We sell camera equipment to inspectors, surveyors and fire crews under our own brand, and have it made under contract.
We need a foldable quadcopter camera drone that one person carries in a shoulder bag and flies alone.

1. Volume is 100,000 a year. This is a premium product: flight time and reliability come before cost.
2. Folded, with the propellers off, it fits a space of 250 x 115 x 110 mm. It opens and folds by hand, without tools or loose pieces.
3. It hovers for 38 minutes on one charge, without payload. The battery pack stays under 100 Wh for air travel.
4. It carries a 130 g accessory on its back. Our accessories use two M2 screws 22 mm apart, with a USB-C plug between them. Take-off mass with payload stays under 1.2 kg.
5. The rotors together give 28 N of thrust, for climbing and gusts.
6. One stabilised head holds our three camera modules: telephoto (17 x 16 x 29 mm), wide (12 x 12 x 19 mm) and thermal (12 x 13 x 25 mm). It looks from straight down to 35 degrees above the horizon, and stays level while the aircraft banks 35 degrees either way.
7. It senses obstacles all round, above and below.
8. Users change the battery and propellers in the field without tools. Neither may go on wrongly.
9. A microSD card and a USB-C plug (12.35 x 6.5 mm) are reached from outside, and covered in flight.
10. It is used in dry weather at 0 to 40 °C. On flat ground the camera head clears the floor by 10 mm in any position.
11. The battery pack's enclosure meets UL 94 V-0.
12. Our maker moulds small plastic and light-metal parts and assembles electronics. Its moulds may have slides, but no unscrewing or collapsing cores. Final assembly is by hand.

The designer's answer:

## Loads that follow from the brief

I budget 920 g for the aircraft, so 1,050 g with payload. Hover needs 9.0 N / 4 = 2.3 N a rotor, or 2.6 N loaded. Full thrust is 7 N a rotor, 2.7 times the loaded weight. That 7 N at the end of an arm sizes the hinges.

## Thirty-eight minutes in a folding body

Four lithium polymer cells of 3.85 V and 5 Ah hold 77 Wh. At a hover budget of 122 W they last 0.63 h. The ideal power of four 239 mm discs at 2.3 N is about 41 W, so the budget leaves two thirds for blade, motor and electronic losses.

| Choice | Taken | Alternative | Why it loses |
|---|---|---|---|
| Cells | four | three | 58 Wh; even 73 g lighter it hovers about 32 minutes |
| | | five | 96 of 100 Wh, and the folded height grows by 7.8 mm, and 0.8 mm for swelling, to about 107 of 110; both still fit, so four was the wrong choice |
| Propeller | 239 mm | 180 mm | ideal hover power rises by a third |
| | | 260 mm | front and rear axes are 251 mm apart in plan, so the discs overlap there, and the lower, rear ones run partly in the front ones' wash |
| Blades | hinged | fixed | left on a folded arm, a blade reaches 119.5 mm past the motor's axis; taken off, the propellers are loose pieces |
| Arms | two levels | one level | 135 + 127 mm of arm do not pass between hinges 112 mm apart |

## Arms that fold past each other

The front arms hinge high, under the nose deck, and swing 112 degrees back along the flanks. The rear arms hinge low and turn over by 180 degrees, about an axis that runs sideways, to lie forward beneath them. The front legs are 59 mm long and the rear ones 23.2 mm.

Thrust and landing both push a rear arm up against a brow on the frame, so no latch carries flight loads there. A front arm has to be held. Its motor is canted 5 degrees so that side thrust helps the aircraft to yaw; this also loads the hinge.

| Axis | Needs | Has |
|---|---|---|
| Front fold | 7 N x sin 5° x 135 mm + 0.11 N m rotor reaction = 0.19 N m | 79 N x 2.87 mm/rad = 0.23 N m on the cam's slope, before friction |
| Rear fold | 7 N x 116 mm = 0.81 N m | a stop 10.9 mm from the axis, loaded by thrust with 75 N |
| Rotor | 0.037 N m at 2.4 N; 0.109 N m at 7 N | 0.05 N m rated; 8 A x 0.0136 N m/A = 0.109 N m peak |
| Pan, roll, tilt | about 0.002 N m of imbalance, estimated | 0.005 N m rated, 0.009 N m peak |

Each hinge is a steel cartridge: a pin fixed to the frame, a spring, a face cam that slides on the pin's flats, and a sleeve with the mating cam. The spring gives 79 N. The cam stops 8 degrees short of its valley at both ends, so it always presses the arm on its stop. A folding front arm drops the aircraft, and 0.23 against 0.19 N m is too thin a margin for that. All rotors must turn the other way, with their cants set anew for yaw, so that rotor reaction presses the front arms onto their open stops. Reversing the cants alone won't do: on arms that slope as these do, it leans the front thrust 12 degrees forward and the rear thrust 18 degrees back. Slopes, cants and the room for the folded blades have to be worked out together. The front pin's 4.6 mm shank sees 0.95 N m from full thrust, or 32M/πd³ = 99 MPa. The 0.4 mm fillet at its root raises this about 1.8 times, to some 180 MPa; hardened 420 stainless yields above 1,000 MPa. The pin's fatigue life under the stronger front motors is still to be worked out.

## Rotors that refuse the wrong propeller

Direct-drive outrunners of size 2008 turn on two 3 x 7 x 3 mm ball bearings. Open bells cool the windings, which dry-weather use allows. A propeller is pushed down 1.2 mm against 6 to 8 N and twisted 75 degrees; the motor then drives the lugs onto stops. Lugs of 10.8 x 2.6 mm for one way of turning and 9.6 x 3.8 mm for the other do not pass each other's slots.

## A pack that slides out of the tail

The pack fills a tunnel in the frame, and two sprung latches hold it. A peg in the tunnel enters a well in the pack. An upside-down pack stops on the peg 5 mm short, with its contacts still apart. The blade connector takes 45 A; four motors at 8 A and the boards at 3 A draw 35 A.

## Keeping three cameras level

Three like motors drive pan, roll and tilt directly, without gears or their play. Cables pass through hollow shafts of 3.8 mm bore. The gimbal hangs on four hollow silicone dampers. I estimate 0.8 N/mm each under some 130 g, so it bobs at 25 Hz; hover at 4,400 rpm excites 73 Hz. This needs testing. Every axis has a mechanical stop at both ends.

## Boards, air and wires

The power board lies above the pack, and the main board below it under a finned heat sink. A blower draws air through the bow and sends it along the fins; a baffle parts intake from exhaust. Motor wires, light wires and an antenna cable run through each hollow arm. Front wires slide into a loop behind the bow as the arm folds. The rear motor and light wires climb past the pack in two moulded guards. Four corner cameras, two upward and two downward ones sense obstacles.

## Pieces and what their processes ask

| Pieces | Material | Process | What it asks |
|---|---|---|---|
| Frame | PA6-GF30 | injection moulding | slides for tunnel, bow and flanks; 0.6° draft on long cores |
| Arms | PA6-GF30 | moulded round the sleeve | the wire core leaves through the tip |
| Shells, legs | PC-ABS | injection moulding | walls of 1.2 to 1.3 mm |
| Battery case, cap | PC-ABS V0 | injection moulding, ultrasonic weld | a weld ridge on the flange |
| Propellers, bayonets | PA6-GF30 | injection moulding | windows under the lugs instead of slides |
| Hinge pins, sleeves, cams | stainless 420 | metal injection moulding, hardening | small, compact forms |
| Rotor motor bases, bells | aluminium 6061 | turning, drilling, milling | round seats from one axis |
| Gimbal arms, camera housing, heat sink | aluminium A380 | die casting, drilling | draft; gimbal spigot seats reamed afterwards |
| Feet, dampers | silicone | moulding | heads or beads that squeeze through |

Cells, bearings, cameras, blower, connectors and screws are bought.

## Building and opening it

Motors, propellers, gimbal and pack are built aside. The battery plug goes into the bare frame, then the hinge pins and arms. The rear wires are led up before their guards drop over them, because a plug does not pass a fitted guard. Boards, gimbal and top shell follow. Looms are plugged into the main board's underside last, through the open belly, so removing four screws and the belly cover reaches every one of those sockets. The welded pack is replaced whole.

## Check against the brief

| Target | Verdict |
|---|---|
| 100,000 a year, premium | processes suit the volume; not costed. Reliability isn't shown: hinges, latches and propeller locks need endurance tests |
| Folded 250 x 115 x 110 mm | met as drawn: about 223 x 102 x 98 mm; to be checked again with the fifth cell, whose 107 mm of height leave 3 mm for taller front motors |
| Folds by hand | met: no tools or loose pieces, and the cam's 0.23 N m takes about 2 N at an arm's end, before friction |
| 38 minutes | missed on paper, and to be tested; 77 Wh / 122 W gives 37.9 minutes only with the pack run flat, so there is no landing reserve. A fifth cell must go in: 96 Wh / (122 W x (993 g / 920 g)^1.5) = 0.70 h, or 42 minutes, 4 of them for landing; the taller body and stronger front motors eat into these, so the test must include both. Loaded mass becomes 1,123 g before they are counted, and motors, boards and the accessory's supply must suit a full charge of 5 x 4.4 V = 22 V |
| Pack under 100 Wh | met: 77 Wh, or 96 Wh with the fifth cell |
| 130 g accessory, M2 at 22 mm, USB-C | interface met; carrying it to be tested, since the front motors then hover near their rated torque |
| Under 1.2 kg | to be weighed: the budget gives 1,050 g, or 1,123 g with the fifth cell, which leaves 77 g for the taller body and stronger front motors |
| 28 N thrust | to be tested for short bursts, which take the motors' whole peak torque; missed in a steady level climb, where the mass ahead of the rotors' middle keeps the rear ones below 7 N. The front motors need more rated and peak torque, worked out from the centre of mass with payload and fifth cell, and their arms and hinges must bear the added thrust |
| Camera angles | met: stops at 135° down, 45° up, 45° of roll and 27° of pan; as the roll axis is inclined by 25°, a 35° bank takes 39° of roll and 19° of pan, and looking 35° up then takes 41° of tilt. The three modules fit, with 4 mm behind the longest; steadiness to be tested |
| Obstacle sensing | eight cameras fitted; coverage to be tested |
| Battery and propellers | met: no tools, and both are keyed |
| Card and USB-C | shown only for the opening: its 16 x 8 mm, under a tethered flap, pass the plug. The sockets on the board behind it are not drawn, and must be placed so that the plug seats and fingers reach the card |
| 0 to 40 °C | to be tested |
| 10 mm floor clearance | met: centre at 44 mm, farthest corner 31 mm away, so 13 mm |
| V-0 enclosure | met by case, cap and latches if their grade is rated V-0 at 0.9 mm, the cap's skin behind its board's screw holes, and by the keypad if its silicone is rated V-0 at 0.8 mm, the thickness of its mat. Latches and keypad close openings in the pack, and in unrated grades they could feed a pack fire. Whether the keypad's silicone lets the charge gauge shine through is to be checked |
| Maker's limits | met by moulds and assembly: slides, and plain cores from which the soft parts are stripped; hand assembly. The steel hinge parts and turned metal parts need other makers |

My trade-offs leave weak spots. The payload sits about 53 mm ahead of the rotors' middle, so the front motors hover near their rated torque when loaded, until stronger ones replace them. Folded blades left on the aircraft stand out beyond the 102 mm width. The nose wall thins to 0.85 mm beside the front pins; its stress under an arm's 0.95 N m, which stronger front motors will raise, must be worked out, and the wall thickened if that is too high. And 92 screws make for much hand work.

## Arms and pack that could let the drone fall

The model that follows still has the old rotor directions, four cells and the old front motors. All three hold up release: the first two can bring the drone down, and the third leaves it short in gusts.

design.py (build123d, millimetres) builds the pieces and their assembly, and ends with product, the parts list, where each made piece names the folder of its shop programs. Its other words: bodies: what moves as one, the first standing still; joins: how the copies of a body hold; joints: a tree, each at 0 in the pose drawn; stops: copies that meet at the end of a range; followers: pushed along until they touch; springs: their two ends; cables: drawn only; order: each copy with the way it comes from, and how far; show: about six seconds of the product at work; set: formed after fitting; yearly: how many are made in a year; spec: the ratings, loads, sizes and flows of such a product; drives: what moves each axis; tools: tool points with their payload; balances: it walks, flies, swims or balances. Part 1 of 4:

FILE: design.py
"""Folding camera quadcopter. X points forward, Y left, Z up; side is 1 on the left and -1 on the right."""
import functools
import math

from build123d import *


SIDES = (1, -1)
WALL, SHELL_WALL = 1.2, 1.3
CORNER_R, RIB_R, SEAT_R = WALL / 2, 0.4, 0.2  # in the mouldings' inside corners: between walls, at the roots of ribs, round a screw's head
DRAFT, SHUT_OFF = 1.0, 4  # on the walls, and where steel shuts on steel
LONG_DRAFT = 0.6  # on the long cores of tunnel, battery case and arms
LONG_TAPER = math.tan(math.radians(LONG_DRAFT))
SMALL_PILOT, SMALL_CLEAR, SMALL_BOSS = 1.28, 1.9, 3.6  # for thread-forming screws of 1.6
PILOT, CLEAR, BOSS = 1.6, 2.4, 4.4  # for thread-forming screws of 2
BEARING_PRESS = 0.01  # of the outer rings in their seats

# Body: the left half of each plan as corners (x, y, radius)
TAIL_X, BOW_X, NOSE_X = -99, 47, 114
BELLY_Z, RIM_Z = 22.5, 26.5
SEAM_Z, SEAM_RISE = 95.5, 2
TAIL_PLAN = [(TAIL_X, 15.5, 7), (-79, 28, 10)]
HULL_PLAN = [*TAIL_PLAN, (BOW_X, 26.7, 8)]
NOSE_PLAN = [(6, 21, 0), (42, 42, 14), (100, 34, 10), (NOSE_X, 20, 8)]
TOP_PLAN = [*TAIL_PLAN, (16.3, 27, 4), *NOSE_PLAN[1:]]
CROWN = [(-104, 99.5), (-70, 104), (-30, 107.5), (10, 109.5), (50, 110), (85, 109), (119, 106.5)]  # x, height
CROWN_HALF, CROWN_DROP = 46, 6.5
CHIN_X, CHIN_RISE = 56, 8
BAY, BAY_Z = (58, 102, -20, 20, 6), 96  # gimbal recess under the nose
VENT_X, VENT_PITCH, VENT_W, VENT_Z = -72, 3.5, 2.3, 62
VENT_TOPS = (76, 79, 81, 79, 76)
GRILLE_ZS = (31, 34.5, 38, 41.5, 45, 48.5)  # air inlet behind the gimbal
ARM_WINDOW = (29, 39, 74, 82, 1.5)
WIRE_NOTCH, WIRE_NOTCH_DROP = (0.5, 7.5, -9, 9), 7.4  # in the belly cover's rim: its plan about a rear hinge pin's tang
SIDE_SCREWS, SIDE_SEAT = [(-75, 88.8), (-10, 90)], 1.1  # x, z
NOSE_SCREW, NOSE_SCREW_Z = (72, 29), 95
BELLY_SCREWS, BELLY_SCREW_Z = [(29.5, 21.3), (-91, 8)], RIM_Z - WALL
FISHEYES = [(106.9, 26.9, 45), (-90, 21, 122)]  # x, y, heading
FISHEYE_D, EYE_D = 7, 5
UP_EYE = (84, 19, 105.4)
BEACON, BEACON_D = (50, 0, 108), 11
ACCESSORY, ACCESSORY_SIZE, ACCESSORY_HOLES = (22, 0, 107.8), (14, 30), 22
NAIL_RECESS, COVER_TAB = (7, 11), 3  # length and width behind the accessory cover, and how far its tab reaches over it
PORT = (-8, 8, 85.6, 93.6)  # y and z of the opening for a USB-C plug (12.35 x 6.5) and a microSD card
TETHER, TETHER_D, TETHER_LENGTH = (10, 91.3), 1.2, 7  # y and z of the cord that keeps the open flap on the aircraft

# Battery and its tunnel
BATTERY_Z, MOUTH_X, BULKHEAD_X = 64, -76, 32
TUNNEL_W, TUNNEL_H, TUNNEL_R, MOUTH_W = 53.5, 39, 0.8, 58
CASE_W, CASE_H, CASE_R, CASE_END, CASE_WALL = 46, 38.4, 3, 29, 1.2
WELD_X = MOUTH_X - SHELL_WALL  # the back of the case's flange, which shuts the cap
RIDGE_H, RIDGE_TIP, RIDGE_ANGLE = 0.4, 0.05, 60  # the weld's energy director
CELL, CELL_Z, TAB_Y = (97.4, 40.6, 7.8), 62.7, 10  # a tenth of the stack's height stays free above it, for swelling
CELL_PAD, CELL_PAD_Y = (6, 28, 1), 17
CELL_START = WELD_X + CELL_PAD[2]
CELL_END = CELL_START + CELL[0]
CELL_ZS = [CELL_Z + (k - 1.5) * CELL[2] for k in range(4)]
LATCH_Z, LATCH_X, LATCH_H, LATCH_TRAVEL, LATCH_SEAT_Y = 69, -85, 10, 1.5, 17.4
LATCH_SPRING = dict(wire=0.5, outer=4, active_coils=4.5, free_length=8, fitted_length=5.8)  # 6 N
LATCH_EAR = (22, 1.2)  # y of its stop face, height
LEAD_WAY = (15, 18.5, 77.2, 81.2)  # y and z of the notch for the pack's leads in the cap's partitions
CAP_RELIEF, LATCH_RELIEF = (7, 0.3), 0.5  # room for the gates' scars: width and depth of a groove in the frame under the cap, depth of one in the latch's back
LATCH_SPRING_X, LATCH_PLAY, LATCH_FRONT, FINGER_H = -79.8, 0.35, WELD_X - 0.1, 6
KEY_Y, KEY_Z, GAUGE_YS = 7, 70, (-1, -4, -7, -10)
SWITCH_H, KEY_GAP = 2.05, 0.3  # KMR2 tactile switch on its solder
PLUG_W, PLUG_H, PLUG_BACK, PLUG_SCREW_Y = 22, 8, 2.5, 15
SOCKET_SCREWS = [(9, 7.5), (-9, -7.5)]  # y, z
RAIL_RAMP, RAIL_W, RAIL_H = (-19, -6), (1.3, (TUNNEL_W - CASE_W) / 2 - 0.3), 2  # x and width at both ends of the ramp, and height
GUARD_X, GUARD_Y, GUARD_FLAT, GUARD_RAMP, GUARD_WALL = -44, 23, 8, 6, 1  # the channel that keeps the rear wires out of the pack's way
PEG_X, PEG_Z, PEG_D = 24, 52.5, 2.8  # a pack that is upside down meets this peg before its contacts touch
BLADE_YS = [2.5 * (k - 3.5) for k in range(8)]

# Boards: x0, x1, half width, underside, thickness, and their screws
POWER_BOARD, POWER_HOLES = (-71, 9, 20, 87.6, 1.2), [(x, y) for x in (-67.5, 5.5) for y in (16.5, -16.5)]
MAIN_BOARD, MAIN_HOLES = (-58, 32, 22, 30, 1.2), [(x, y) for x in (-44, 8) for y in (18.5, -18.5)]
MAIN_NOTCH = (26.6, 18.4)  # its front corners are cut away for the belly cover's bosses
SATELLITE_BOARD, SATELLITE_HOLES = (59, 101, 14, 100, 1.0), [(80, 10.5), (80, -10.5)]
PORT_BOARD, PORT_HOLES = (-96, -71.6, 10, 87.6, 0.8), [(-74.6, 6.8), (-74.6, -6.8)]
BATTERY_BOARD, BATTERY_BOARD_X, BATTERY_HOLES = (30, 34, 1.0), -93.5, [(11.5, 13.5), (-11.5, -13.5)]
GYRO_BOARD, GYRO_X, GYRO_HOLES = (24, 16, 0.8), -14, [(9, 0), (-9, 0)]
LIGHT_BOARD, LIGHT_X, LIGHT_PADS = (8.4, 8, 0.8), 10.2, (0, -1.5)
POWER_PADS = {"front motor": (-4.5, 12.4), "rear motor": (-53, 12.4), "front light": (-17, 2.8), "rear light": (-47, 2.8), "battery": (5.4, 4.4), "link": (-6, 0)}
# The main board's sockets are all on its underside, clear of the sensor bracket, and are plugged last through the open belly
MAIN_PLUGS = {"link": (28.6, -11), "blower": (28.6, 1), "accessory": (28.6, 11), "front antenna": (18.5, 18.6), "rear antenna": (-54, 18),
              "pan": (18.5, -13.6), "roll": (18.5, -9), "tilt": (18.5, -4.4), "head": (18.5, 1), "nose": (18.3, 7.4), "inertial": (18.5, 13),
              "tail": (-34, 16), "front eye": (-12, 16), "rear eye": (-34, -16), "range": (-17, -16), "lamp": (-25, 16)}
SATELLITE_PLUGS = {"link": (68.2, 11), "beacon": (68, -10.8), "corner camera": (96, 10.5), "up camera": (88, 10.5)}
PORT_PLUGS = {"link": (-75, 0), "camera": (-81.6, 6.6)}
CARD_END = -96.3  # of a microSD card that is locked in its push-push socket; it springs out by 4
BATTERY_PADS = {"cells": (5.5, -13), "pack": (5.5, 13), "balance": (2, -6.6), "data": (0, 13)}  # y, z
GYRO_PLUGS = {"link": (3.6, 4.6), "tele": (-5, 4.6), "wide": (-5, -4.6), "thermal": (5, -4.6)}  # y, z
PROCESSOR, PROCESSOR_SIZE = (-18, 0), (15, 15, 1.4)
PATCH, PATCH_SIZE = (68.5, 0), (15, 15, 4)
SINK_Z, SINK_BASE, FIN_TOP, FIN_PITCH, FINS = 34.4, 1.2, 43, 4, 7
BRACKET_Z, BRACKET_T = 25.2, 1.2
DOWN_EYE_XS, RANGE_X, LANDING_LIGHT = (4, -40), -11, (-26, 6)
BLOWER, BLOWER_SIZE, BLOWER_HOLES, BLOWER_EAR = (19, 0, 36), (30, 7), [(12, 12), (-12, -12)], 1.6  # it draws from the bow's grille and blows aft through the fins: 0.5 l/s, 5 K/W
BAFFLE_X = 12.8  # parts the intake's room from the exhaust's
INERTIAL = (23.5, 0, 84.4)

# Arms: X runs along the beam from the hinge axis, Z upward and square to it
FRONT_HINGE, FRONT_LEAN, FRONT_HEADING, FRONT_DROOP, FRONT_FOLD = (41, 35, 87), 5.5, 67, 6, 112
REAR_ROOT, REAR_HEADING, REAR_DROOP, REAR_ROLL, REAR_SKEW, REAR_FOLD = (-69, 34.5, 32), 132, 3, 7.5, 66, 180
FRONT_LENGTH, REAR_LENGTH = 135, 127
FRONT_BEAM, REAR_BEAM, TIP_BEAM = (13.5, 12.6), (12, 12.6), (11.6, 11.2)  # width, height
FRONT_DEPTH, REAR_DEPTH = 7.4, 6  # from the hinge's seat to the middle of the beam
FRONT_ROOT_R, REAR_ROOT_R, ROOT_END = 7.6, 8, 14
CORE_SECTION, CORE_START = (9.4, 9, 3), {FRONT_LENGTH: 7.2, REAR_LENGTH: 10.5}
POD_R, POD_H, DECK, NECK = 13.4, 7, 2.2, 23
MOTOR_CANT = {True: -5, False: 10}  # of the left front and rear seats about their beams: the side thrust then adds to the rotor's reaction torque, 19 and 27 N mm of yaw a newton
MOTOR_SPLAY = {True: 0, False: 5}  # the seats' fall toward the arm's tip, about their outer screw
POD_PLAN = [(-NECK, 4.6, 2), (-4, POD_R, POD_R), (POD_R, POD_R, POD_R)]
LEG_SCREW, LEG_SCREW_Z = (1.2, 9.6), -1.2
CUP_DEPTH, FRONT_LEG, REAR_LEG = 6.2, 59, 23.2
LEG_ROOT = (-7.4, 6, -8.4, 8.4)  # the flat of the cup round the shaft
FRONT_FOOT_X, REAR_FOOT_X, FOOT = 2.6, 5.4, (6.6, 9.6, 1.6)
ANTENNA, REAR_ANTENNA = (3.2, 36, 0.6), (3.2, 16, 0.6)
HEEL_R, HEEL_TURN = 11, 75  # the front arm's stop lug
STOP_AT, STOP_H = (11, 2), 8.4  # the rear arm's stop ribs, which meet the brow
SPAR_T, SPAR_NOTCH = 1.8, (5, 93)  # the frame's spars; half width and floor of the way for the gimbal's cables
BUMPER_FROM_TIP = {True: 30, False: 56}
BROW_PLAN = [(-89, 20.6, 0), (-82, 44, 5), (-59, 42, 8), (-48, 27, 0), (-66, 27, 0), (-79, 27, 0)]
BROW_TOP = [(-89, 20.6, 0), (-79, 27.8, 5), (-59, 27.6, 8), (-48, 27, 0), (-66, 27, 0), (-79, 27, 0)]

# Hinge cartridge: Z runs from its seat into the arm
SHIM_T, SLEEVE_START, COLLAR_D, COLLAR_END = 0.8, 1, 7.9, 2.6
PIN_D, PIN_FILLET, PIN_FLATS, JOURNAL_D, PIN_END = 4.6, 0.4, 3, 3.9, 17.8
SLEEVE_D, SLEEVE_NECK, SLEEVE_FLATS, SLEEVE_BORE, SLEEVE_END = 11, 9.4, 9.8, 8, 15.8
HINGE_WASHER = (4, 8, SLEEVE_END, SLEEVE_END + 0.3)  # DIN 988 4 x 8 x 0.3: bore, diameter, from, to
CAM_D, CAM_Z, CAM_T, CAM_TIP, CAM_PLAY, TRACK_R = 7.6, 11, 1.8, 14, 0.1, 2.95
GATE_SINK = 0.25  # the gate's scar lies on a flat of the cam's rim
HINGE_SPRING = dict(wire=1.3, outer=7.6, active_coils=2.5, free_length=10.1, fitted_length=CAM_Z - COLLAR_END)  # 79 N on the greased cam holds 0.3 N m; a front rotor at full thrust folds with 0.19
CAM_SLOPE, CAM_STEEP, CAM_LAND, CAM_RISE = 0.05, 10, 8, 0.7  # the flank's rise a degree, and its degrees from the stop; half a nose's tip in degrees; the lift at half the fold
CAM_LEAD = 8  # at both ends of the fold the cam stops this many degrees short of its valley, and so presses the arm on its stop
FLANGE_Z, FLANGE_T, FLANGE_HOLES = 8.5, 1.8, [(8.5, -1.5), (8.5, -11)]
COLLAR_X = 0.4  # the middle of the front pin's leaning collar
COLLAR_SKIN = 0.85  # the least wall that fills, where the nose's flank passes that collar
TANG_W, TANG_T, TANG_DROP, TANG_HOLES = 7.4, 3, 1.2, (8.5, 16)
TANG_SCREW, TANG_PILOT, TANG_CLEAR = (2.5, 12), 2, 2.8
CLIP_GROOVE, CLIP_T = 2.3, 0.6  # DIN 6799 2.3

# Rotor motor, size 2008: Z from its seat on the arm
MOTOR_D, MOTOR_PCD, MOTOR_BASE_T, MOTOR_VENT = 25, 16, 2.8, 4.2
MOTOR_BEARING, MOTOR_BEARING_ZS = (3, 7, 3), (0.6, 10.4)  # 683
STATOR_D, STATOR_BORE, STATOR_Z, STATOR_H = 20, 9, 4.6, 8
STATOR_TOOTH = 0.1  # a tooth's width as a share of its stator's diameter
YOKE_BORE, BELL_Z, BELL_STEP, BELL_TOP = 23.4, 14.3, 15.2, 17.1
BELL_WINDOW_R, BELL_WINDOW_W, BELL_WINDOW_SPAN = 8.2, 4.4, 24
SHAFT_PRESS, SHAFT_TOP, SHAFT_COLLAR_R = 3.03, 21, 2.1

# Propeller, 239 x 135: Z from the top of the bell
PROP_R, PROP_PITCH, PROP_CONING, PIVOT_R = 119.5, 135, 2, 11
BAYONET_T, BAYONET_SCREW_R, POST_D, LUG_Z, BAYONET_TOP = 1.6, 7.6, 6.4, 8.6, 10.1
BAYONET_DISC_R = 6.5  # the pushed hub's ribs ride on this disc through the whole twist, and keep the rivets' heads above the foot
LUGS = {1: (10.8, 2.6), -1: (9.6, 3.8)}  # span and width for each way of turning: neither passes the slot of the other's hub
POST_FLATS = {1: 5.6, -1: 5.25}  # under the lugs
HUB_Z, HUB_TOP, HUB_PUSH, HUB_TWIST, HUB_STOP = 6.2, 9.4, 1.2, 75, 11
HUB_WAIST, HUB_RIB, HUB_RIB_Y, HUB_RIB_R = 10, (10.5, 2, 0.9), 6, 0.8  # two ribs with a radius at their roots carry the blades' pull past the lugs' slot
EYE_R, EYE_T, EYE_BORE, EYE_PLAY, BLADE_SWING = 5, 2.2, 4.4, 0.15, (-102.8, 104.3)
RIVET_R = 1.5  # a blade pulls on its rivet with 150 N at full speed
PROP_SPRING = dict(wire=0.6, outer=8.2, active_coils=1.5, free_length=8.2, fitted_length=HUB_Z - BAYONET_T)  # 6 N
BLADE = [(14, 6.6, 2, 0), (19, 8.5, 2, 0.15), (26, 15, 2, 0.5), (36, 24, 2, 0.8), (48, 27, 1.9, 1), (62, 25.5, 1.7, 1), (76, 23, 1.5, 1),
         (90, 20, 1.3, 1), (102, 16.5, 1.15, 1), (112, 12.5, 1, 1), (PROP_R, 6, 0.95, 1)]  # radius, chord, thickness, share of the pitch angle
BLADE_NOSE = 0.3  # the land at the round nose's parting line
BLADE_HEEL, BLADE_BEVEL, BLADE_EDGE = 0.85, 1, 0.4  # the least wall that fills, and the bevel from it to the trailing edge
AIRFOIL = [(0, 0), (0.025, 0.42), (0.1, 0.78), (0.32, 1), (0.65, 0.76), (1, 0)]  # share of the chord, share of the thickness
PROP_TURNS = (-32, 84, 30, -18)  # front left, front right, rear left, rear right
STOW_BLADE, STOW_TURN = 86, 14  # as the blades lie for folding
FULL_THRUST = 7  # newtons
PROP_HANDS = (-1, 1, 1, -1)  # 1 turns anticlockwise

# Gimbal
CAMERA_AT, PAN_AT, ROLL_RISE = (94, 0, 44), (90, 0, 89), 25
PLATE_T, PAD_T, CAP_H, PAN_ARM_RADIUS = 2, 2, 3.6, 9
DAMPERS, DAMPER_NECK = [(65, 13.5), (95, 13.5)], 3.6
DAMPER_D, DAMPER_WALL, DAMPER_BORE = 8.4, 0.7, 2.2  # 50 Shore A, 0.8 N/mm: the gimbal bobs at 25 Hz, well under the rotors' 73
GIMBAL_D, GIMBAL_H, GIMBAL_PCD, GIMBAL_DISC = 20, 9, 13, 2
GIMBAL_BORE = 3.8  # the cables' plugs, 2.6 x 1.5 in section, pass it end on
GIMBAL_BEARING, GIMBAL_BEARING_ZS = (5, 8, 2), (0.6, 4.6)  # MR85
GIMBAL_TUBE, GIMBAL_YOKE = 9.4, 18.6
SPIGOT_H, SPIGOT_PLAY, BASE_SPIGOT, ROTOR_SPIGOT, DRUM_SPIGOT = 1, 0.02, 9.6, 6, 8  # each motor and the drum are centred in reamed holes
PAN_RANGE, ROLL_RANGE, TILT_RANGE = 27, 45, (-135, 45)
ARM_HALF, STOP_POST_R, STOP_POST_D = 6.5, 12.6, 2.6  # posts on plate and fork meet the pan arm's edges
TILT_PIN, TILT_PIN_TURN, TILT_SLOT = (2, 6), 100, (2.5, 3)  # a pin in the fork runs in an arc slot of the drum: width, depth
FORK_BACK, CHEEK_Y = 30, 20
FORK_Y = CHEEK_Y + GIMBAL_H
HEAD_W, HEAD_H, HEAD_R, HEAD_BACK, HEAD_SPLIT, HEAD_FRONT, HEAD_WALL = 38.4, 38, 8, -20, 11, 19, 1.2
HEAD_SCREWS, HEAD_SCREW_X = [(14.6, 14.4), (-14.6, 14.4), (0, -15.6)], 17.2
LENSES = {"tele": (0, 8, 14), "wide": (-8.6, -7.4, 10), "thermal": (8.4, -7.4, 11)}  # y, z, diameter

UP, DOWN, FORE, AFT, LEFT, RIGHT = (0, 0, 1), (0, 0, -1), (1, 0, 0), (-1, 0, 0), (0, 1, 0), (0, -1, 0)
ALONG_X, ALONG_Y = Plane.YZ, Plane.XZ  # sketches of (y, z) and of (x, z); the second is drawn out toward the right side
SEAM = Pos(0, 0, SEAM_Z) * Rot(0, -SEAM_RISE, 0)
FLIP = Rot(180, 0, 0)


def tan(degrees):
    return math.tan(math.radians(degrees))


def polar(r, degrees):
    return r * math.cos(math.radians(degrees)), r * math.sin(math.radians(degrees))


def three(pcd, start=0):
    return [polar(pcd / 2, start + 120 * k) for k in range(3)]


def paired(spots):
    return [(x, side * y) for x, y in spots for side in SIDES]


def whole(half):
    """A symmetric outline from its left half."""
    return [*half, *((x, -y, r) for x, y, r in reversed(half))]


def oblong(x0, x1, y0, y1, r=0):
    return [(x0, y0, r), (x1, y0, r), (x1, y1, r), (x0, y1, r)]


def centred(w, h, r=0, x=0, y=0):
    return oblong(x - w / 2, x + w / 2, y - h / 2, y + h / 2, r)


def ring(corners, z=0, grow=0, slope=0):
    """A closed outline through rounded corners, grown outward, at the height z + slope * x."""
    points = [Vector(c[0], c[1]) for c in corners]
    hand = math.copysign(1, sum(a.cross(b).Z for a, b in zip(points, points[1:] + points[:1])))
    bends = []
    for k, p in enumerate(points):
        a, b = (p - points[k - 1]).normalized(), (points[(k + 1) % len(points)] - p).normalized()
        turn = math.atan2(a.cross(b).Z, a.dot(b))
        p = p + Vector(a.Y + b.Y, -a.X - b.X) * (hand * grow / (1 + a.dot(b)))
        bend = [p]
        if len(corners[k]) > 2 and corners[k][2]:
            r = max(corners[k][2] + grow * hand * math.copysign(1, turn), 0.25)
            reach = r * math.tan(abs(turn) / 2)
            bend = [p - a * reach, p + (b - a).normalized() * (r / math.cos(turn / 2) - r), p + b * reach]
        bends.append([Vector(q.X, q.Y, z + slope * q.X) for q in bend])
    edges = []
    for bend, following in zip(bends, bends[1:] + bends[:1]):
        if len(bend) == 3:
            edges.append(Edge.make_three_point_arc(*bend))
        if (following[0] - bend[-1]).length > 1e-6:
            edges.append(Edge.make_line(bend[-1], following[0]))
    return Wire(edges)


def sketch(corners, at=Plane.XY, z=0):
    return at * Face(ring(corners, z))


def lofted(*rings, at=Plane.XY):
    return Solid.make_loft([at * r for r in rings], ruled=True)


def stack(corners, *levels, at=Plane.XY):
    """One outline lofted through levels (z, grow) or (z, grow, slope)."""
    return lofted(*(ring(corners, *level) for level in levels), at=at)


def drafted(corners, z0, z1, angle=DRAFT, at=Plane.XY):
    """A prism that has its size at z0 and narrows toward z1; a negative angle widens it."""
    return stack(corners, (z0, 0), (z1, -abs(z1 - z0) * tan(angle)), at=at)


def across(corners, half=60):
    """A side profile (x, z), drawn out to both sides."""
    return drafted(corners, -half, half, 0, ALONG_Y)


def post(x, y, z0, z1, d, angle=0, at=Plane.XY):
    """A round boss or hole of diameter d at z0 that narrows toward z1."""
    h, foot = abs(z1 - z0), Plane((x, y, z0), (0.6, 0.8, 0), (0, 0, z1 - z0))
    return at * (Solid.make_cone(d / 2, d / 2 - h * tan(angle), h, foot) if angle else Solid.make_cylinder(d / 2, h, foot))


def footed(x, y, top, base, d, r=CORNER_R):
    """An upright boss with a radius at its root."""
    root = d / 2 + (top - base) * tan(DRAFT)
    profile = [(0, top), (d / 2, top), (root, base, r), (root + r, base), (root + r, base - WALL / 2), (0, base - WALL / 2)]
    return Pos(x, y) * Solid.revolve(sketch(profile, Plane.XZ), 360, Axis.Z)


def both(*solids):
    return [s for solid in solids for s in (solid, solid.mirror(Plane.XZ))]


def common(a, b):
    return max((a & b).solids(), key=lambda s: s.volume)


def less(a, *others):
    return max(a.cut(*others).solids(), key=lambda s: s.volume)


def facing(solid, toward, within=15):
    """The faces that look one way, largest first."""
    return solid.faces().filter_by(lambda f: f.normal_at().get_angle(Vector(toward)) < within).sort_by(SortBy.AREA, reverse=True)


def rounded(solid, toward, r=CORNER_R):
    """The solid with a radius round the largest face that looks one way."""
    return solid.fillet(r, facing(solid, toward)[0].edges())


def ribbed(room, *ribs, mouth):
    """A hollow less the ribs or bosses that stand in it, with a radius at their roots. mouth: the side on which it is open."""
    rest, opening = less(room, *ribs), facing(room, mouth)[0]
    return rest.fillet(RIB_R, [e for e in new_edges(room, *ribs, combined=rest) if opening.distance_to(e @ 0.5) > 0.01])


def flared(solid, wall):
    """A rib or boss from a wall's face on, with a radius at its root. wall: a plane whose Z points out of the face."""
    slab = lambda sunk: drafted(centred(400, 400), -sunk, -20, 0, wall)
    standing = slab(0.02).fuse(solid)
    return less(standing.fillet(CORNER_R, new_edges(slab(0.02), solid, combined=standing)), slab(0.01))


def join(*solids):
    add(list(solids))


def cut(*solids):
    add(list(solids), mode=Mode.SUBTRACT)


def turn(profile):
    """Revolves a profile (r, z) about Z."""
    revolve(sketch(profile, Plane.XZ), Axis.Z)


def hole(place, x, y, d, depth, **more):
    """A drilled hole along the place's Z."""
    return dict(at=spot(place, x, y, 0), along=way(place), d=d, depth=depth, **more)


def drill(holes):
    for h in holes:
        mouth = Plane(h["at"], z_dir=h["along"])
        cut(post(0, 0, -0.5, h["depth"], h.get("ream", h["d"]), at=mouth))
        if "tap" in h:
            cut(post(0, 0, -0.5, h["tap_depth"], h["tap"], at=mouth))


def mirrored(piece):
    with BuildPart() as other:
        add(piece)
        mirror(about=Plane.XZ, mode=Mode.REPLACE)
    return other.part


def spot(place, x=0, y=0, z=0):
    return [round(v, 4) for v in (place * Pos(x, y, z)).position]


def way(place, x=0, y=0, z=1):
    return [round(v, 6) for v in (place * Pos(x, y, z)).position - place.position]


def hull_y(x):
    (x0, y0, _), (x1, y1, _) = HULL_PLAN[1:]
    return y0 + (y1 - y0) * (x - x0) / (x1 - x0)


def tunnel_z(x, up):
    """The height of the tunnel's ceiling (up = 1) or floor (up = -1)."""
    return BATTERY_Z + up * (TUNNEL_H / 2 - (x - MOUTH_X) * LONG_TAPER)


def front_sleeve_in_arm(side=1):
    return Rot(0, -FRONT_DROOP, 0) * Pos(0, 0, FRONT_DEPTH) * Rot(0, 0, -side * FRONT_HEADING) * FLIP


def rear_sleeve_in_arm(side=1):
    return Rot(0, 0, -side * REAR_SKEW) * Rot(0, 90, 0) * Pos(0, 0, -REAR_DEPTH)


def motor_seat(front, side=1, z=POD_H):
    return Pos(0, 0, z + MOTOR_PCD / 2 * tan(MOTOR_SPLAY[front])) * Rot(0, MOTOR_SPLAY[front], 0) * Rot(side * MOTOR_CANT[front], 0, 0)


def front_hinge(side):
    x, y, z = FRONT_HINGE
    return Pos(x, side * y, z) * Rot(0, FRONT_LEAN, 0) * FLIP


def rear_arm(side):
    x, y, z = REAR_ROOT
    return Pos(x, side * y, z) * Rot(0, 0, side * REAR_HEADING) * Rot(0, REAR_DROOP, 0) * Rot(-side * REAR_ROLL, 0, 0)


# Places, in the order front left, front right, rear left, rear right
FRONT_SLEEVE_TURN = {s: Rot(0, 0, s * FRONT_FOLD / 2) for s in SIDES}  # the cam is on its crest at half the fold
REAR_SLEEVE_TURN = {s: Rot(0, 0, s * REAR_FOLD / 2 - 90) for s in SIDES}
ARMS = [front_hinge(s) * front_sleeve_in_arm(s).inverse() for s in SIDES] + [rear_arm(s) for s in SIDES]
HINGES = [front_hinge(s) for s in SIDES] + [rear_arm(s) * rear_sleeve_in_arm(s) for s in SIDES]
TIPS = [arm * Pos(FRONT_LENGTH if k < 2 else REAR_LENGTH, 0, 0) for k, arm in enumerate(ARMS)]
MOTORS = [tip * motor_seat(k < 2, SIDES[k % 2]) for k, tip in enumerate(TIPS)]
BELLS = [motor * Rot(0, 0, angle) for motor, angle in zip(MOTORS, PROP_TURNS)]
PROPS = [bell * Pos(0, 0, BELL_TOP) for bell in BELLS]
PIVOTS = [[prop * Rot(0, 0, angle) * Pos(PIVOT_R, 0, HUB_Z - EYE_PLAY - EYE_T / 2) for angle in (0, 180)] for prop in PROPS]
TANGS = [Pos(h.position) * Rot(0, 0, math.degrees(math.atan2(-way(h)[1], -way(h)[0]))) * Pos(0, 0, -TANG_DROP) for h in HINGES[2:]]  # X inward
HEAD = Pos(CAMERA_AT)
FORK = HEAD * Rot(0, ROLL_RISE, 0)
ROLL_IN_FORK = Pos(-FORK_BACK - GIMBAL_H, 0, 0) * Rot(0, 90, 0)
TILT_IN_FORK = Pos(0, -FORK_Y, 0) * Rot(-90, 0, 0)
IDLE_IN_FORK = Pos(0, FORK_Y, 0) * Rot(90, 0, 0)
GIMBAL_MOTORS = PAN, ROLL, TILT = [Pos(PAN_AT) * FLIP, FORK * ROLL_IN_FORK, FORK * TILT_IN_FORK]
IDLE = FORK * IDLE_IN_FORK
GIMBAL_ROTORS = [PAN, ROLL, HEAD * TILT_IN_FORK]
DRUM = HEAD * IDLE_IN_FORK
BEHIND_BASE, BEYOND_ROTOR = Pos(0, 0, -PAD_T), Pos(0, 0, GIMBAL_H + PAD_T)
CAPS = [PAN * BEYOND_ROTOR, *(place * BEHIND_BASE * FLIP for place in (ROLL, TILT, IDLE))]


# ---------------------------------------------------------------- Body

def above_seam(lift=0):
    return SEAM * drafted(centred(400, 200), lift, 60, 0)


def nose(inset=0):
    """The deck over the gimbal; its underside is square to the front hinges, then rises to the tip."""
    x, _, z = FRONT_HINGE
    chin = z - (CHIN_X - x) * tan(FRONT_LEAN) + inset
    under = across([(0, z + x * tan(FRONT_LEAN) + inset), (CHIN_X, chin, 20), (130, chin + (130 - CHIN_X) * tan(CHIN_RISE)), (130, 120), (0, 120)])
    return common(stack(whole(NOSE_PLAN), (-14, -1.6 - inset), (1, 0.1 - inset), at=Plane(SEAM)), under)


def hinge_niche():
    """Room for the left rear arm's root, open downward."""
    return drafted([(1.1, -14), (1.1, 9.6, 1), (-9, 9.6), (-9, -14)], 9.6, -14, -DRAFT, Plane(TANGS[0]))


def hinge_gate():
    """The opening behind that root, for the pin and the sweep of the motor's wires."""
    return [drafted(oblong(0, 4, -half, half), top, -14, -DRAFT, Plane(TANGS[0])) for half, top in ((8.2, 3), (4.2, 5.2))]


def wire_notch():
    """The way on which those wires swing through under the pin as the arm folds."""
    return drafted(oblong(*WIRE_NOTCH), -WIRE_NOTCH_DROP, 0, -SHUT_OFF, Plane(TANGS[0]))


def brow_hollow(grow=0):
    return lofted(*(ring(oblong(*plan, 1.5), z + grow, grow) for plan, z in (((-75.5, -61.5, 28.6, 38), 38), ((-75, -62, 28.8, 37.5), 41.6), ((-74.5, -62.5, 29, 32.2), 43.6))))


def brow():
    """The visor over the left rear hinge, with a stop for each end of the arm's swing."""
    x, _, z = REAR_ROOT
    slope = tan(REAR_ROLL)
    edge = z + STOP_H + 0.6 - slope * x
    visor = lofted(ring(BROW_PLAN, edge, -0.1, slope), ring(BROW_PLAN, edge + 1.4, 0, slope), ring(BROW_TOP, 47.5))
    rest = ARMS[2] * drafted(centred(80, 80), STOP_H, STOP_H + 1.4, 0)
    folded = HINGES[2] * Rot(0, 0, REAR_FOLD) * rear_sleeve_in_arm().inverse()
    stops = [common(post(*spot(arm, *STOP_AT, up * STOP_H)[:2], 50, 30, 4.4, DRAFT), rest) for arm, up in ((ARMS[2], 1), (folded, -1))]
    return [less(visor, brow_hollow()), *stops]


def spar(start, end, edge, root):
    """A wall between two points of the plan, from its free edge to its root."""
    run = Vector(end[:2]) - Vector(start[:2])
    return drafted(oblong(-0.3, run.length + 0.3, -SPAR_T / 2, SPAR_T / 2), edge, root, -LONG_DRAFT, Plane(start[:2], run, (0, 0, 1)))


def on_nose_floor(solid):
    hx, _, hz = FRONT_HINGE
    return flared(solid, Plane((hx, 0, hz + WALL), z_dir=(tan(FRONT_LEAN), 0, 1)))


def on_roof(solid):
    return flared(solid, Plane((0, 0, roof(0)), z_dir=(LONG_TAPER, 0, -1)))


def front_spars():
    """They lead each arm's moment, 1 N m at full thrust, into the bow and across to the other arm."""
    hx, hy, hz = FRONT_HINGE
    pin, bow, screw = (hx + 1.4, hy - 4.8), BOW_X - 0.4, (hx + FLANGE_HOLES[1][0], hy + FLANGE_HOLES[1][1])
    runs = [(screw, (screw[0], hy + 7)), (screw, (bow, 16)), (pin, (bow, 20)), ((bow, 21), (bow, -21))]
    notch = drafted(oblong(hx, hx + 14, -SPAR_NOTCH[0], SPAR_NOTCH[0]), SPAR_NOTCH[1], 100, -45)
    *stays, cross = (spar(a, b, hz + FLANGE_Z - 0.2, hz - 2) for a, b in runs)
    foot = common(on_nose_floor(cross), drafted(oblong(bow, bow + 3, -17.5, 17.5), hz - 2, hz + 3, 0))
    duct = stack(whole(HULL_PLAN), (80, -1.3), (100, -1.05))
    return [less(common(cross.fuse(foot), nose(WALL / 2)), notch), *both(*(less(common(on_nose_floor(stay), nose(WALL / 2)), duct) for stay in stays))]


def rear_spars():
    """They hang from the tunnel's floor, and tie each tang's bosses to the shoulder and to the other arm's."""
    outer, inner = (spot(TANGS[0], x, 0, TANG_T / 2) for x in TANG_HOLES)
    edge, root = inner[2] + 0.3, tunnel_z(MOUTH_X, -1) - 0.6
    runs = [(outer, inner, edge), (inner, spot(TANGS[0], 1.6, 11), edge + 1),
            *((outer, spot(TANGS[0], 2.5, y), edge + 3.8) for y in (-3.6, 3.6)), (inner, spot(TANGS[0], 3.2, -8.8), edge + 3.2)]
    cross = on_roof(spar(inner, (inner[0], -inner[1]), edge, root))
    return [cross, *both(*(on_roof(spar(a, b, z, root)) for a, b, z in runs))]


def hull_inside():
    return stack(whole(HULL_PLAN), (RIM_Z - 1.5, -1.3), (86, -1.95))


def roof(x):
    """The height of the belly bay's roof."""
    return tunnel_z(x, -1) - WALL


def belly_room():
    """The bay under the tunnel and the duct behind the bow, with a baffle round the blower and a wall on each side of the heat sink's fins."""
    half, duct_x = BLOWER_SIZE[0] / 2 + 0.3, BULKHEAD_X + WALL
    walls, side = hull_inside(), across([(-110, 0), (-110, roof(-110)), (duct_x, roof(duct_x), CORNER_R + WALL), (duct_x + 0.5, 90), (60, 90), (60, 0)])
    room = common(walls, side)
    room = room.fillet(CORNER_R, new_edges(walls, side, combined=room).sort_by(Axis.Z)[:-1])
    baffle = drafted(centred(WALL, MOUTH_W, 0, BAFFLE_X), MAIN_BOARD[3] + MAIN_BOARD[4] + 0.4, roof(BAFFLE_X) + 0.5, -LONG_DRAFT)
    outlet = drafted(centred(6, 2 * half, 0, BAFFLE_X), BLOWER[2] + BLOWER_SIZE[1] + 0.2, RIM_Z, -LONG_DRAFT)
    fence = drafted(oblong(MAIN_HOLES[0][0] + 3.6, BAFFLE_X, half + 0.3, half + 1.3), SINK_Z + SINK_BASE + 0.2, roof(0) + 0.4, -LONG_DRAFT)
    return common(ribbed(room, less(baffle, outlet), mouth=DOWN), ribbed(room, *both(fence), mouth=DOWN))


def nose_room():
    """The inside of the nose, round the gimbal's recess."""
    recess = rounded(stack(oblong(*BAY), (80, WALL + 0.3), (BAY_Z + WALL, WALL)), UP, CORNER_R + WALL)
    room = less(nose(WALL), recess)
    chin = Shell(facing(room, DOWN).filter_by(lambda f: f.center().Z < BAY_Z))
    return room.fillet(CORNER_R, [e for e in chin.edges() if sum(e in f.edges() for f in chin.faces()) == 1])


def battery_tunnel():
    """Toward its front end a rail rises out of each corner and centres the pack."""
    wall_y = lambda x: TUNNEL_W / 2 - (x - MOUTH_X) * LONG_TAPER

    def section(x, rail):
        step = [(wall_y(x), RAIL_H, TUNNEL_R), (wall_y(x) - rail, RAIL_H, TUNNEL_R / 2), (wall_y(x) - rail, 0, TUNNEL_R)]
        left = [(y, tunnel_z(x, up) - up * high, r) for up in (-1, 1) for y, high, r in step[::up]]
        return ring([*left, *((-y, z, r) for y, z, r in reversed(left))], x)

    start, end = RAIL_RAMP
    entry = lofted(*(ring(oblong(-wall_y(x), wall_y(x), tunnel_z(x, -1), tunnel_z(x, 1), TUNNEL_R), x) for x in (MOUTH_X, start)), at=ALONG_X)
    return entry.fuse(rounded(lofted(section(start, RAIL_W[0]), section(end, RAIL_W[1]), section(BULKHEAD_X, RAIL_W[1]), at=ALONG_X), FORE))


def tunnel_mouth():
    """The gap between the decks for the pack's cap."""
    (width, depth), low = CAP_RELIEF, tunnel_z(MOUTH_X, -1)
    left = [(width / 2, low - depth), (width / 2 + 2 * depth, low), (MOUTH_W / 2, low), (MOUTH_W / 2, tunnel_z(MOUTH_X, 1))]
    return drafted([*left, *((-y, z) for y, z in reversed(left))], MOUTH_X, -130, -LONG_DRAFT, ALONG_X)


def guard_hole(up):
    return drafted(guard_plan(0.15, GUARD_X), tunnel_z(GUARD_X, up) - up, tunnel_z(GUARD_X, up) + 2 * up, -DRAFT)


@functools.cache
def make_frame():
    hull = whole(HULL_PLAN)
    hx, hy, hz = FRONT_HINGE
    deck = lambda x: tunnel_z(x, 1) + WALL
    with BuildPart() as frame:
        # Hull and nose, hollowed from above and from below
        join(stack(hull, (RIM_Z, -0.2), (43, 0), (104, 0)))
        join(nose())
        fillet([e for e in frame.edges(Select.NEW) if e.center().Z < hz + 2], CORNER_R)
        cut(above_seam())
        cut(rounded(stack(hull, (deck(0), -1.35, -LONG_TAPER), (105, -1.1)), DOWN), nose_room())
        cut(belly_room(), rounded(drafted(oblong(*BAY), BAY_Z, 80, -DRAFT), UP))
        # Rear hinge shoulders
        shoulder = [(-88, 21.5, 0), (-80.6, 33, 1), (-59.5, 27, 0), (-62, 21, 0)]
        join(*both(drafted(shoulder, 44, RIM_Z)))
        cut(*both(drafted([(2.7, -8, 0.5), (2.7, 13), (12, 13), (13, -10.4)], 13, -6, -DRAFT, Plane(TANGS[0]))))
        cut(*both(hinge_niche(), *hinge_gate()))
        join(*both(*brow()))
        # Battery tunnel with its guide rails and lightened upper deck
        cut(battery_tunnel(), tunnel_mouth())
        cut(*(drafted(oblong(x0, x1, -13, 13, 3), 81, 86, -3) for x0, x1 in ((-64, -44), (-41, -21), (-18, 2))))
        cut(*both(*map(guard_hole, SIDES)))
        # Bosses of the upper bay
        small = [(x, y, board[3]) for board, holes in ((POWER_BOARD, POWER_HOLES), (PORT_BOARD, PORT_HOLES)) for x, y in holes]
        join(*(post(x, y, z, deck(x) - 0.5, SMALL_BOSS, -DRAFT) for x, y, z in small))
        join(*(post(x, y, SATELLITE_BOARD[3], BAY_Z + 0.5, SMALL_BOSS, -DRAFT) for x, y in SATELLITE_HOLES))
        cut(*(post(x, y, z, z - 5.5, SMALL_PILOT) for x, y, z in small + [(x, y, SATELLITE_BOARD[3]) for x, y in SATELLITE_HOLES]))
        join(drafted(centred(14, 14, 1, *INERTIAL[:2]), INERTIAL[2], deck(INERTIAL[0]) - 0.5, -DRAFT))
        # Front hinge seats, and the shoulders that stop the open arms
        join(*both(*(post(hx + x, hy + y, hz + FLANGE_Z, hz - 0.2, BOSS + 0.4, -DRAFT) for x, y in FLANGE_HOLES)))
        join(*both(common(on_nose_floor(post(hx + COLLAR_X, hy, hz + FLANGE_Z, hz - 1, 11.6, -DRAFT)), nose(WALL / 2)), drafted(oblong(hx + 4.6, hx + 8, hy - 2.7, hy + 0.3), hz + FLANGE_Z, hz, -DRAFT)))
        join(*front_spars())
        collar = centred(COLLAR_D + 1.1, COLLAR_D + 0.2, 3.8, hx + COLLAR_X, hy)
        join(*both(stack(collar, (hz + hx * tan(FRONT_LEAN), COLLAR_SKIN, -tan(FRONT_LEAN)), (hz + FLANGE_Z, COLLAR_SKIN + FLANGE_Z * LONG_TAPER))))
        cut(*both(drafted(collar, hz - 2, hz + FLANGE_Z + 0.5, -LONG_DRAFT), *(post(hx + x, hy + y, hz + FLANGE_Z, hz + 0.6, PILOT) for x, y in FLANGE_HOLES)))
        join(*both(drafted(oblong(8.6, 11.6, -8.6, -1.6, 0.4), -4.6, -0.4, -DRAFT, Plane(Pos(FRONT_HINGE) * Rot(0, 0, FRONT_HEADING - HEEL_TURN)))))
        # Gimbal recess: damper holes and cable way; screw wells for the top shell
        cut(*(post(x, y, BAY_Z - 1, BAY_Z + 2, DAMPER_NECK) for x, y in paired(DAMPERS)), cable_way())
        join(*both(flared(post(*NOSE_SCREW, NOSE_SCREW_Z + WALL, 84, 6.6, -DRAFT), Plane(-facing(nose(WALL), DOWN).sort_by(Axis.X)[-1]))))
        cut(*both(rounded(post(*NOSE_SCREW, NOSE_SCREW_Z, 84, 4.4, -DRAFT), UP, SEAT_R), post(*NOSE_SCREW, 90, 99, CLEAR)))
        # Bosses of the belly bay
        tang = [spot(place, x, 0, TANG_T / 2) for place in TANGS for x in TANG_HOLES]
        hanging = tang + [(x, y, SINK_Z + SINK_BASE) for x, y in MAIN_HOLES] + [(x, y, BELLY_SCREW_Z + WALL) for x, y in paired(BELLY_SCREWS)]
        join(*(post(x, y, z, roof(x) + 0.5, BOSS + (1 if [x, y, z] in tang else 0), -LONG_DRAFT) for x, y, z in hanging))
        join(*rear_spars())
        cut(*(post(x, y, z - 0.2, z + 7.4, PILOT) for x, y, z in hanging[len(tang):]), *(post(x, y, z - 0.2, z + TANG_SCREW[1] - TANG_T + 0.8, TANG_PILOT) for x, y, z in tang))
        # The blower's bosses
        ear = BLOWER[2] + BLOWER_EAR + WALL
        join(*(post(BLOWER[0] + x, y, ear, roof(BLOWER[0] + x) + 0.5, SMALL_BOSS, -DRAFT) for x, y in BLOWER_HOLES))
        cut(*(post(BLOWER[0] + x, y, ear, ear + 4.8, SMALL_PILOT) for x, y in BLOWER_HOLES))
        # Seat of the battery plug, and the peg that keys the pack
        seat = [(0.7, 3.2, 0), (WALL + 0.1, 3.2, 0), (WALL + 0.1, 1.8, 1), (5.3, 1.8, 0.5)]
        join(*both(Pos(BULKHEAD_X, PLUG_SCREW_Y) * drafted(whole(seat), BATTERY_Z - 3, deck(BULKHEAD_X + WALL), -LONG_DRAFT)))
        cut(drafted(centred(PLUG_W + 0.4, PLUG_H + 0.4, 0.5, 0, BATTERY_Z), BULKHEAD_X - 1, BULKHEAD_X + 3, DRAFT, ALONG_X), *both(post(PLUG_SCREW_Y, BATTERY_Z, BULKHEAD_X, BULKHEAD_X + 4.4, SMALL_PILOT, at=ALONG_X)))
        join(post(0, PEG_Z, PEG_X, BULKHEAD_X + 0.5, PEG_D, -3, ALONG_X))
        # Flanks: screw seats, air outlets (the last one catches the battery latch), wire windows
        for x, z in SIDE_SCREWS:
            join(*both(drafted(oblong(x - 2.8, x + 2.8, hull_y(x) - SIDE_SEAT - WALL, hull_y(x) - 0.8, 0.4), z + 3, deck(x) - 0.5, -LONG_DRAFT)))
            cut(*both(post(x, z, hull_y(x) - SIDE_SEAT, 30, 3.5, -DRAFT, ALONG_Y), post(x, z, 24, 30, SMALL_CLEAR, at=ALONG_Y)))
        cut(*both(*(drafted(oblong(VENT_X + k * VENT_PITCH, VENT_X + k * VENT_PITCH + VENT_W, VENT_Z, top, 0.6), 26, 29, -DRAFT, ALONG_Y) for k, top in enumerate(VENT_TOPS))))
        cut(*both(arm_window()))
        # Air inlet in the bow, port opening in the tail, seats of the corner cameras
        cut(*both(*(drafted(oblong(1, 17, z, z + 2, 0.8), BOW_X - 3, BOW_X + 1, -DRAFT, ALONG_X) for z in GRILLE_ZS)))
        cut(port_notch(), tether_notch(), *fisheye_seats())
    return frame.part


def guard_plan(grow=0, x=0):
    """The left wire guard from above: its ramps steer the pack's nose past the wires."""
    wall_y = TUNNEL_W / 2 - 0.75
    half = [(grow / 5, GUARD_Y - grow), (GUARD_RAMP + grow, wall_y - GUARD_WALL - grow * 0.7), (GUARD_RAMP + grow, wall_y)]
    return [(x + end * (GUARD_FLAT / 2 + reach), y) for end in SIDES for reach, y in half[::end]]


def make_wire_guard():
    """A channel that is open toward the hull's wall. It drops through the deck into the floor, and hangs by its lip."""
    low, deck = tunnel_z(GUARD_X, -1) - WALL, tunnel_z(GUARD_X - GUARD_FLAT / 2, 1) + WALL
    with BuildPart() as guard:
        extrude(sketch(guard_plan(), z=low), deck + GUARD_WALL - low, dir=(0, 0, 1))
        cut(drafted(guard_plan(-GUARD_WALL), low - 1, deck + 2, 0))
        extrude(sketch(oblong(-GUARD_FLAT / 2 + 0.5, GUARD_FLAT / 2 - 0.5, GUARD_Y - 1.5, GUARD_Y), z=deck), GUARD_WALL, dir=(0, 0, 1))
    return guard.part


def cable_way():
    return drafted(oblong(55, 93, -5.5, 5.5, 1), 84, 99, -3)


def arm_window():
    return drafted(oblong(*ARM_WINDOW), -20, -29, -DRAFT, ALONG_Y)


def port_notch():
    return drafted(oblong(TAIL_X - 1, TAIL_X + 3, *PORT[:2]), PORT[2], 100, -DRAFT)


def tether_notch():
    return drafted(centred(5, TETHER_D + 0.2, 0, TAIL_X + 1, TETHER[0]), TETHER[1] - TETHER_D / 2 - 0.1, 100, -DRAFT)


def port_lintel():
    return drafted(oblong(TAIL_X - 1, TAIL_X + 3, PORT[0] - 0.15, PORT[1] + 0.15), PORT[3], 90, -DRAFT)


def fisheye_places():
    return [Pos(x, side * y, SEAM_Z + x * tan(SEAM_RISE)) * Rot(0, 0, side * heading) * Rot(0, 90, 0) for x, y, heading in FISHEYES for side in SIDES]


def fisheye_seats():
    return [post(0, 0, -4, 2, FISHEYE_D + 0.1, at=Plane(place)) for place in fisheye_places()]

@functools.cache
def canopy(inset=0):
    """The top shell's outer body: a steep shoulder all round, blended into a crowned back."""
    arches = []
    for x, z in CROWN:
        left, top, right = (x, CROWN_HALF, z - inset - CROWN_DROP), (x, 0, z - inset), (x, -CROWN_HALF, z - inset - CROWN_DROP)
        arches.append(Wire([Edge.make_three_point_arc(left, top, right), *Wire.make_polygon([right, (x, -CROWN_HALF, 70), (x, CROWN_HALF, 70), left], close=False).edges()]))
    low = -12 if inset else 0
    body = common(stack(whole(TOP_PLAN), (low, -inset - low * tan(4)), (1.5, -inset - 0.1), (16, -inset - 5), at=Plane(SEAM)), Solid.make_loft(arches))
    back = max((f for f in body.faces() if f.normal_at().Z > 0.9), key=lambda f: f.area)
    return body.fillet(3 - inset, back.edges())


def accessory_outline(grow=0):
    return centred(ACCESSORY_SIZE[0] + 2 * grow, ACCESSORY_SIZE[1] + 2 * grow, 4 + grow, ACCESSORY[0])


def nail_recess(grow=0):
    x, (length, width) = ACCESSORY[0] - ACCESSORY_SIZE[0] / 2, NAIL_RECESS
    return oblong(x - length - grow, x + 5, -width / 2 - grow, width / 2 + grow, 3 + grow)


@functools.cache
def make_top_shell():
    inside = lambda solid: common(solid, canopy(WALL / 2))
    ax, _, az = ACCESSORY
    with BuildPart() as shell:
        join(canopy())
        cut(canopy(SHELL_WALL))
        # Lugs for the side screws, locating tabs, bosses for the nose screws
        for x, z in SIDE_SCREWS:
            y = hull_y(x) - SIDE_SEAT - WALL - 0.1
            join(*both(inside(drafted(oblong(x - 1.8, x + 1.8, y - 4, y, 0.4), z - 2.2, 115, -LONG_DRAFT))))
            cut(*both(post(x, z, y - 5, y + 1, SMALL_PILOT, at=ALONG_Y)))
        join(*both(*(inside(drafted(oblong(x - 0.7, x + 0.7, hull_y(x) - 4, hull_y(x) - 1.4), SEAM_Z + x * tan(SEAM_RISE) - 2, 115, -LONG_DRAFT)) for x in (-38, 8))))
        join(*both(inside(post(*NOSE_SCREW, NOSE_SCREW_Z + WALL, 115, BOSS, -LONG_DRAFT))))
        cut(*both(post(*NOSE_SCREW, NOSE_SCREW_Z, NOSE_SCREW_Z + 9, PILOT)))
        # Seats of the upward cameras and the beacon
        for (x, y, z), d in [(BEACON, BEACON_D)] + [((UP_EYE[0], side * UP_EYE[1], UP_EYE[2]), EYE_D) for side in SIDES]:
            join(inside(post(x, y, z, 115, d + 3, -DRAFT)))
            cut(post(x, y, z - 1, 115, d + 0.1))
        # Accessory face: USB-C socket between two M2 inserts
        join(inside(drafted(accessory_outline(WALL), az - WALL, 115, -DRAFT)), *both(post(ax, ACCESSORY_HOLES / 2, az - 5, az - 0.5, 6, -DRAFT)))
        join(inside(drafted(nail_recess(WALL), az - WALL, 115, -DRAFT)))
        cut(drafted(nail_recess(), az, 115, -DRAFT))
        cut(drafted(accessory_outline(), az, 115, -DRAFT), *both(post(ax, ACCESSORY_HOLES / 2, az - 6, az + 1, 3)), drafted(centred(3.3, 9.1, 1.4, ax), az - 2, az + 1, 0))
        cut(port_lintel(), *fisheye_seats())
    return shell.part


def belly(inset=0):
    """The belly cover's outer body, with a blister under each rear hinge."""
    top = RIM_Z + (1 if inset else 0)
    tray = stack(whole(HULL_PLAN), (BELLY_Z + inset, -3 - inset / 2), (BELLY_Z + 0.8 + inset * 0.8, -1.4 - inset * 0.7), (BELLY_Z + 2.4 + inset * 0.3, -0.35 - inset), (top, -0.2 - inset))
    plan = [(-88, 12, 2), (-86, 22, 3), (-78, 27, 6), (-52, 26.6, 4), (-52, 12, 4)]
    blister = stack(plan, (BELLY_Z - 1.8 + inset, -3 - inset / 2), (BELLY_Z + inset / 2, -0.6 - inset), (RIM_Z - 1, -inset))
    return tray.fuse(*both(blister))


@functools.cache
def make_belly_cover():
    with BuildPart() as cover:
        join(belly())
        cut(belly(WALL))
        # The lower part of the air baffle
        join(drafted(centred(0.9, 2 * hull_y(BAFFLE_X) - 3.6, 0, BAFFLE_X), MAIN_BOARD[3] - 0.4, BELLY_Z + 0.9, -LONG_DRAFT))
        fillet(cover.edges(Select.NEW).sort_by(SortBy.LENGTH)[-2:], CORNER_R)
        cut(*both(hinge_niche(), wire_notch()))
        # Screw wells and locating tabs
        join(*(common(footed(x, y, BELLY_SCREW_Z + WALL, BELLY_Z + WALL, 6.6), belly(WALL / 3)) for x, y in paired(BELLY_SCREWS)))
        cut(*(s for x, y in paired(BELLY_SCREWS) for s in (rounded(post(x, y, BELLY_SCREW_Z, 18, 4.4, -DRAFT), UP, SEAT_R), post(x, y, 20, 30, CLEAR))))
        join(*both(*(drafted(oblong(x - 3, x + 3, hull_y(x) - 2.6, hull_y(x) - 1.55, 0.3), RIM_Z + 1.5, BELLY_Z + 1.1, -DRAFT) for x in (-32, -4, 36))))
        # Sensor windows, air outlets and rests
        cut(*(post(x, 0, 25, 20, EYE_D + 0.2, -20) for x in DOWN_EYE_XS), *both(post(*LANDING_LIGHT, 25, 20, EYE_D + 0.4, -3)), drafted(centred(6.4, 12.4, 2.2, RANGE_X), 25, 20, -3))
        cut(*(drafted(centred(1.8, 18, 0.8, -80 + 4 * k), 25, 20, -3) for k in range(6)))
        join(*both(*(drafted(centred(w, 2.4, 1, x, 21), BELLY_Z + 0.3, BELLY_Z - 1, 10) for x, w in ((-42, 4), (18, 6)))))
    return cover.part


def make_accessory_cover():
    """A thin bead is squeezed into the recess, two pegs stand in the inserts, and a nail gets under its tab."""
    ax, _, az = ACCESSORY
    with BuildPart() as cover:
        join(common(drafted(accessory_outline(-0.15), az, 115), canopy()), drafted(accessory_outline(0.1), az, az + 0.6))
        join(common(drafted(centred(2 * COVER_TAB, NAIL_RECESS[1] - 2, 1.5, ax - ACCESSORY_SIZE[0] / 2), az + 1, 115), canopy()))
        join(*both(post(ax, ACCESSORY_HOLES / 2, az + 0.3, az - 2, 1.9, DRAFT)))
    return cover.part


def make_port_flap():
    y0, y1, z0, z1 = PORT
    lean = (z1 - z0) * tan(DRAFT)
    plug = [(y0, z0), (y1, z0), (y1 + lean, z1), (y0 - lean, z1)]
    with BuildPart() as flap:
        extrude(sketch(oblong(-TETHER[0] - 1.3, TETHER[0] + 1.3, z0 - 1.2, z1 + 1, 1.5), ALONG_X, TAIL_X), 1, dir=(-1, 0, 0))
        extrude(sketch(plug, ALONG_X, TAIL_X), 2.2, dir=(1, 0, 0))
        join(*both(drafted([(TAIL_X + 1.4, y1 - 0.5), (TAIL_X + 1.4, y1 + 0.6), (TAIL_X + 2.2, y1 + 0.15), (TAIL_X + 2.2, y1 - 0.5)], z0 + 0.6, z1 - 0.6, 0)))
        cut(drafted(oblong(y0 + 1.1, y1 - 1.1, z0 + 1, z1 - 1, 0.5), TAIL_X, TAIL_X + 3, -DRAFT, ALONG_X))
        # The tether ends in an anchor behind the seam
        r = TETHER_D / 2
        cord = [(0, 0), (r + 0.08, 0), (r, TETHER_LENGTH), (r + 0.45, TETHER_LENGTH + 0.3), (r + 0.45, TETHER_LENGTH + 0.7), (r - 0.1, TETHER_LENGTH + 1.8), (0, TETHER_LENGTH + 1.8)]
        join(Pos(TAIL_X, *TETHER) * Rot(0, 90, 0) * Solid.revolve(sketch(cord, Plane.XZ), 360, Axis.Z))
    return flap.part


# ---------------------------------------------------------------- Arms and legs

def beam_section(x, w, h):
    return ring([(w / 2, 0), (w / 2 - 0.3, h / 2, 3.8), (0.3 - w / 2, h / 2, 3.8), (-w / 2, 0), (0.3 - w / 2, -h / 2, 4.2), (w / 2 - 0.3, -h / 2, 4.2)], x)


def arm_core(length, past=0):
    """The wire channel. Its core leaves through the tip, where the light's lens closes it."""
    start, mouth = CORE_START[length], length + POD_R + 1
    return stack(centred(*CORE_SECTION), (start, (start - mouth) * LONG_TAPER), (mouth + past, past * LONG_TAPER), at=ALONG_X)


def wire_exit(front):
    """The slot by which the wires leave the arm on the side toward the hull."""
    plan = [(7.4, 0), (17, 0), (20.6, 12), (7, 12)] if front else [(6.8, -1), (15, -1), (16.2, 12), (1.8, 12), (2.8, 8)]
    half = 2 if front else 1.6
    return common(drafted(plan, -5, 5, 0), drafted(oblong(-5, 40, -half, half), 2, -13, -DRAFT, ALONG_Y))


def sleeve_outside():
    """The hinge sleeve's outer body: flats and two shoulders lock it in the arm that is moulded round it."""
    keyed = common(Solid.revolve(sketch([(0, 2.2), (SLEEVE_D / 2, 2.2), (SLEEVE_D / 2 - 0.15, 12.8), (0, 12.8)], Plane.XZ), 360, Axis.Z), drafted(centred(14, SLEEVE_FLATS), 2, 13, LONG_DRAFT))
    return keyed.fuse(post(0, 0, SLEEVE_START, SLEEVE_END, SLEEVE_NECK))


def pod_ring(front, drop, grow):
    """The pod's outline, that far below the motor's seat."""
    return motor_seat(front, z=POD_H - drop / way(motor_seat(front))[2]) * ring(whole(POD_PLAN), 0, grow)


def neck_slope(front, drop=0):
    """The space above the pod's neck, which falls from the seat to the beam."""
    low = -1.1 - (NECK + 1 + MOTOR_PCD / 2) * tan(MOTOR_SPLAY[front])
    return motor_seat(front) * across([(-NECK - 1, low - drop), (-POD_R, 0.45 - drop), (-POD_R, 2), (-NECK - 1, 2)])


def pod_room(front, inset, deck):
    """The inside of the motor pod, up to its canted deck."""
    return less(lofted(ring(whole(POD_PLAN), -1, -inset), pod_ring(front, deck, -inset - 0.15)), neck_slope(front, inset))


def motor_pod(front):
    pod, seat = whole(POD_PLAN), motor_seat(front)
    with BuildPart() as piece:
        join(lofted(ring(pod), *(pod_ring(front, drop, grow) for drop, grow in ((1.6, -0.12), (0.5, -0.4), (0, -0.9)))))
        cut(neck_slope(front), pod_room(front, WALL, DECK))
        bosses = both(post(*LEG_SCREW, 0, POD_H + 1, SMALL_BOSS, -DRAFT), drafted(centred(1.6, 2, 0, LEG_SCREW[0], LEG_SCREW[1] + 2), 0, POD_H + 1, -DRAFT))
        join(*(common(boss, pod_room(front, WALL / 2, DECK / 2)) for boss in bosses))
        cut(*both(post(*LEG_SCREW, -1, 4.3, SMALL_PILOT)), *(post(*spot(seat, u, v, -DECK / 2)[:2], 2, 11, 2.6) for u, v in three(MOTOR_PCD)))
        cut(post(0, 0, 3, 11, 7.4), drafted(oblong(-12, -5.6, -2.1, 2.1, 2), 3, 11, 0))
    return piece.part
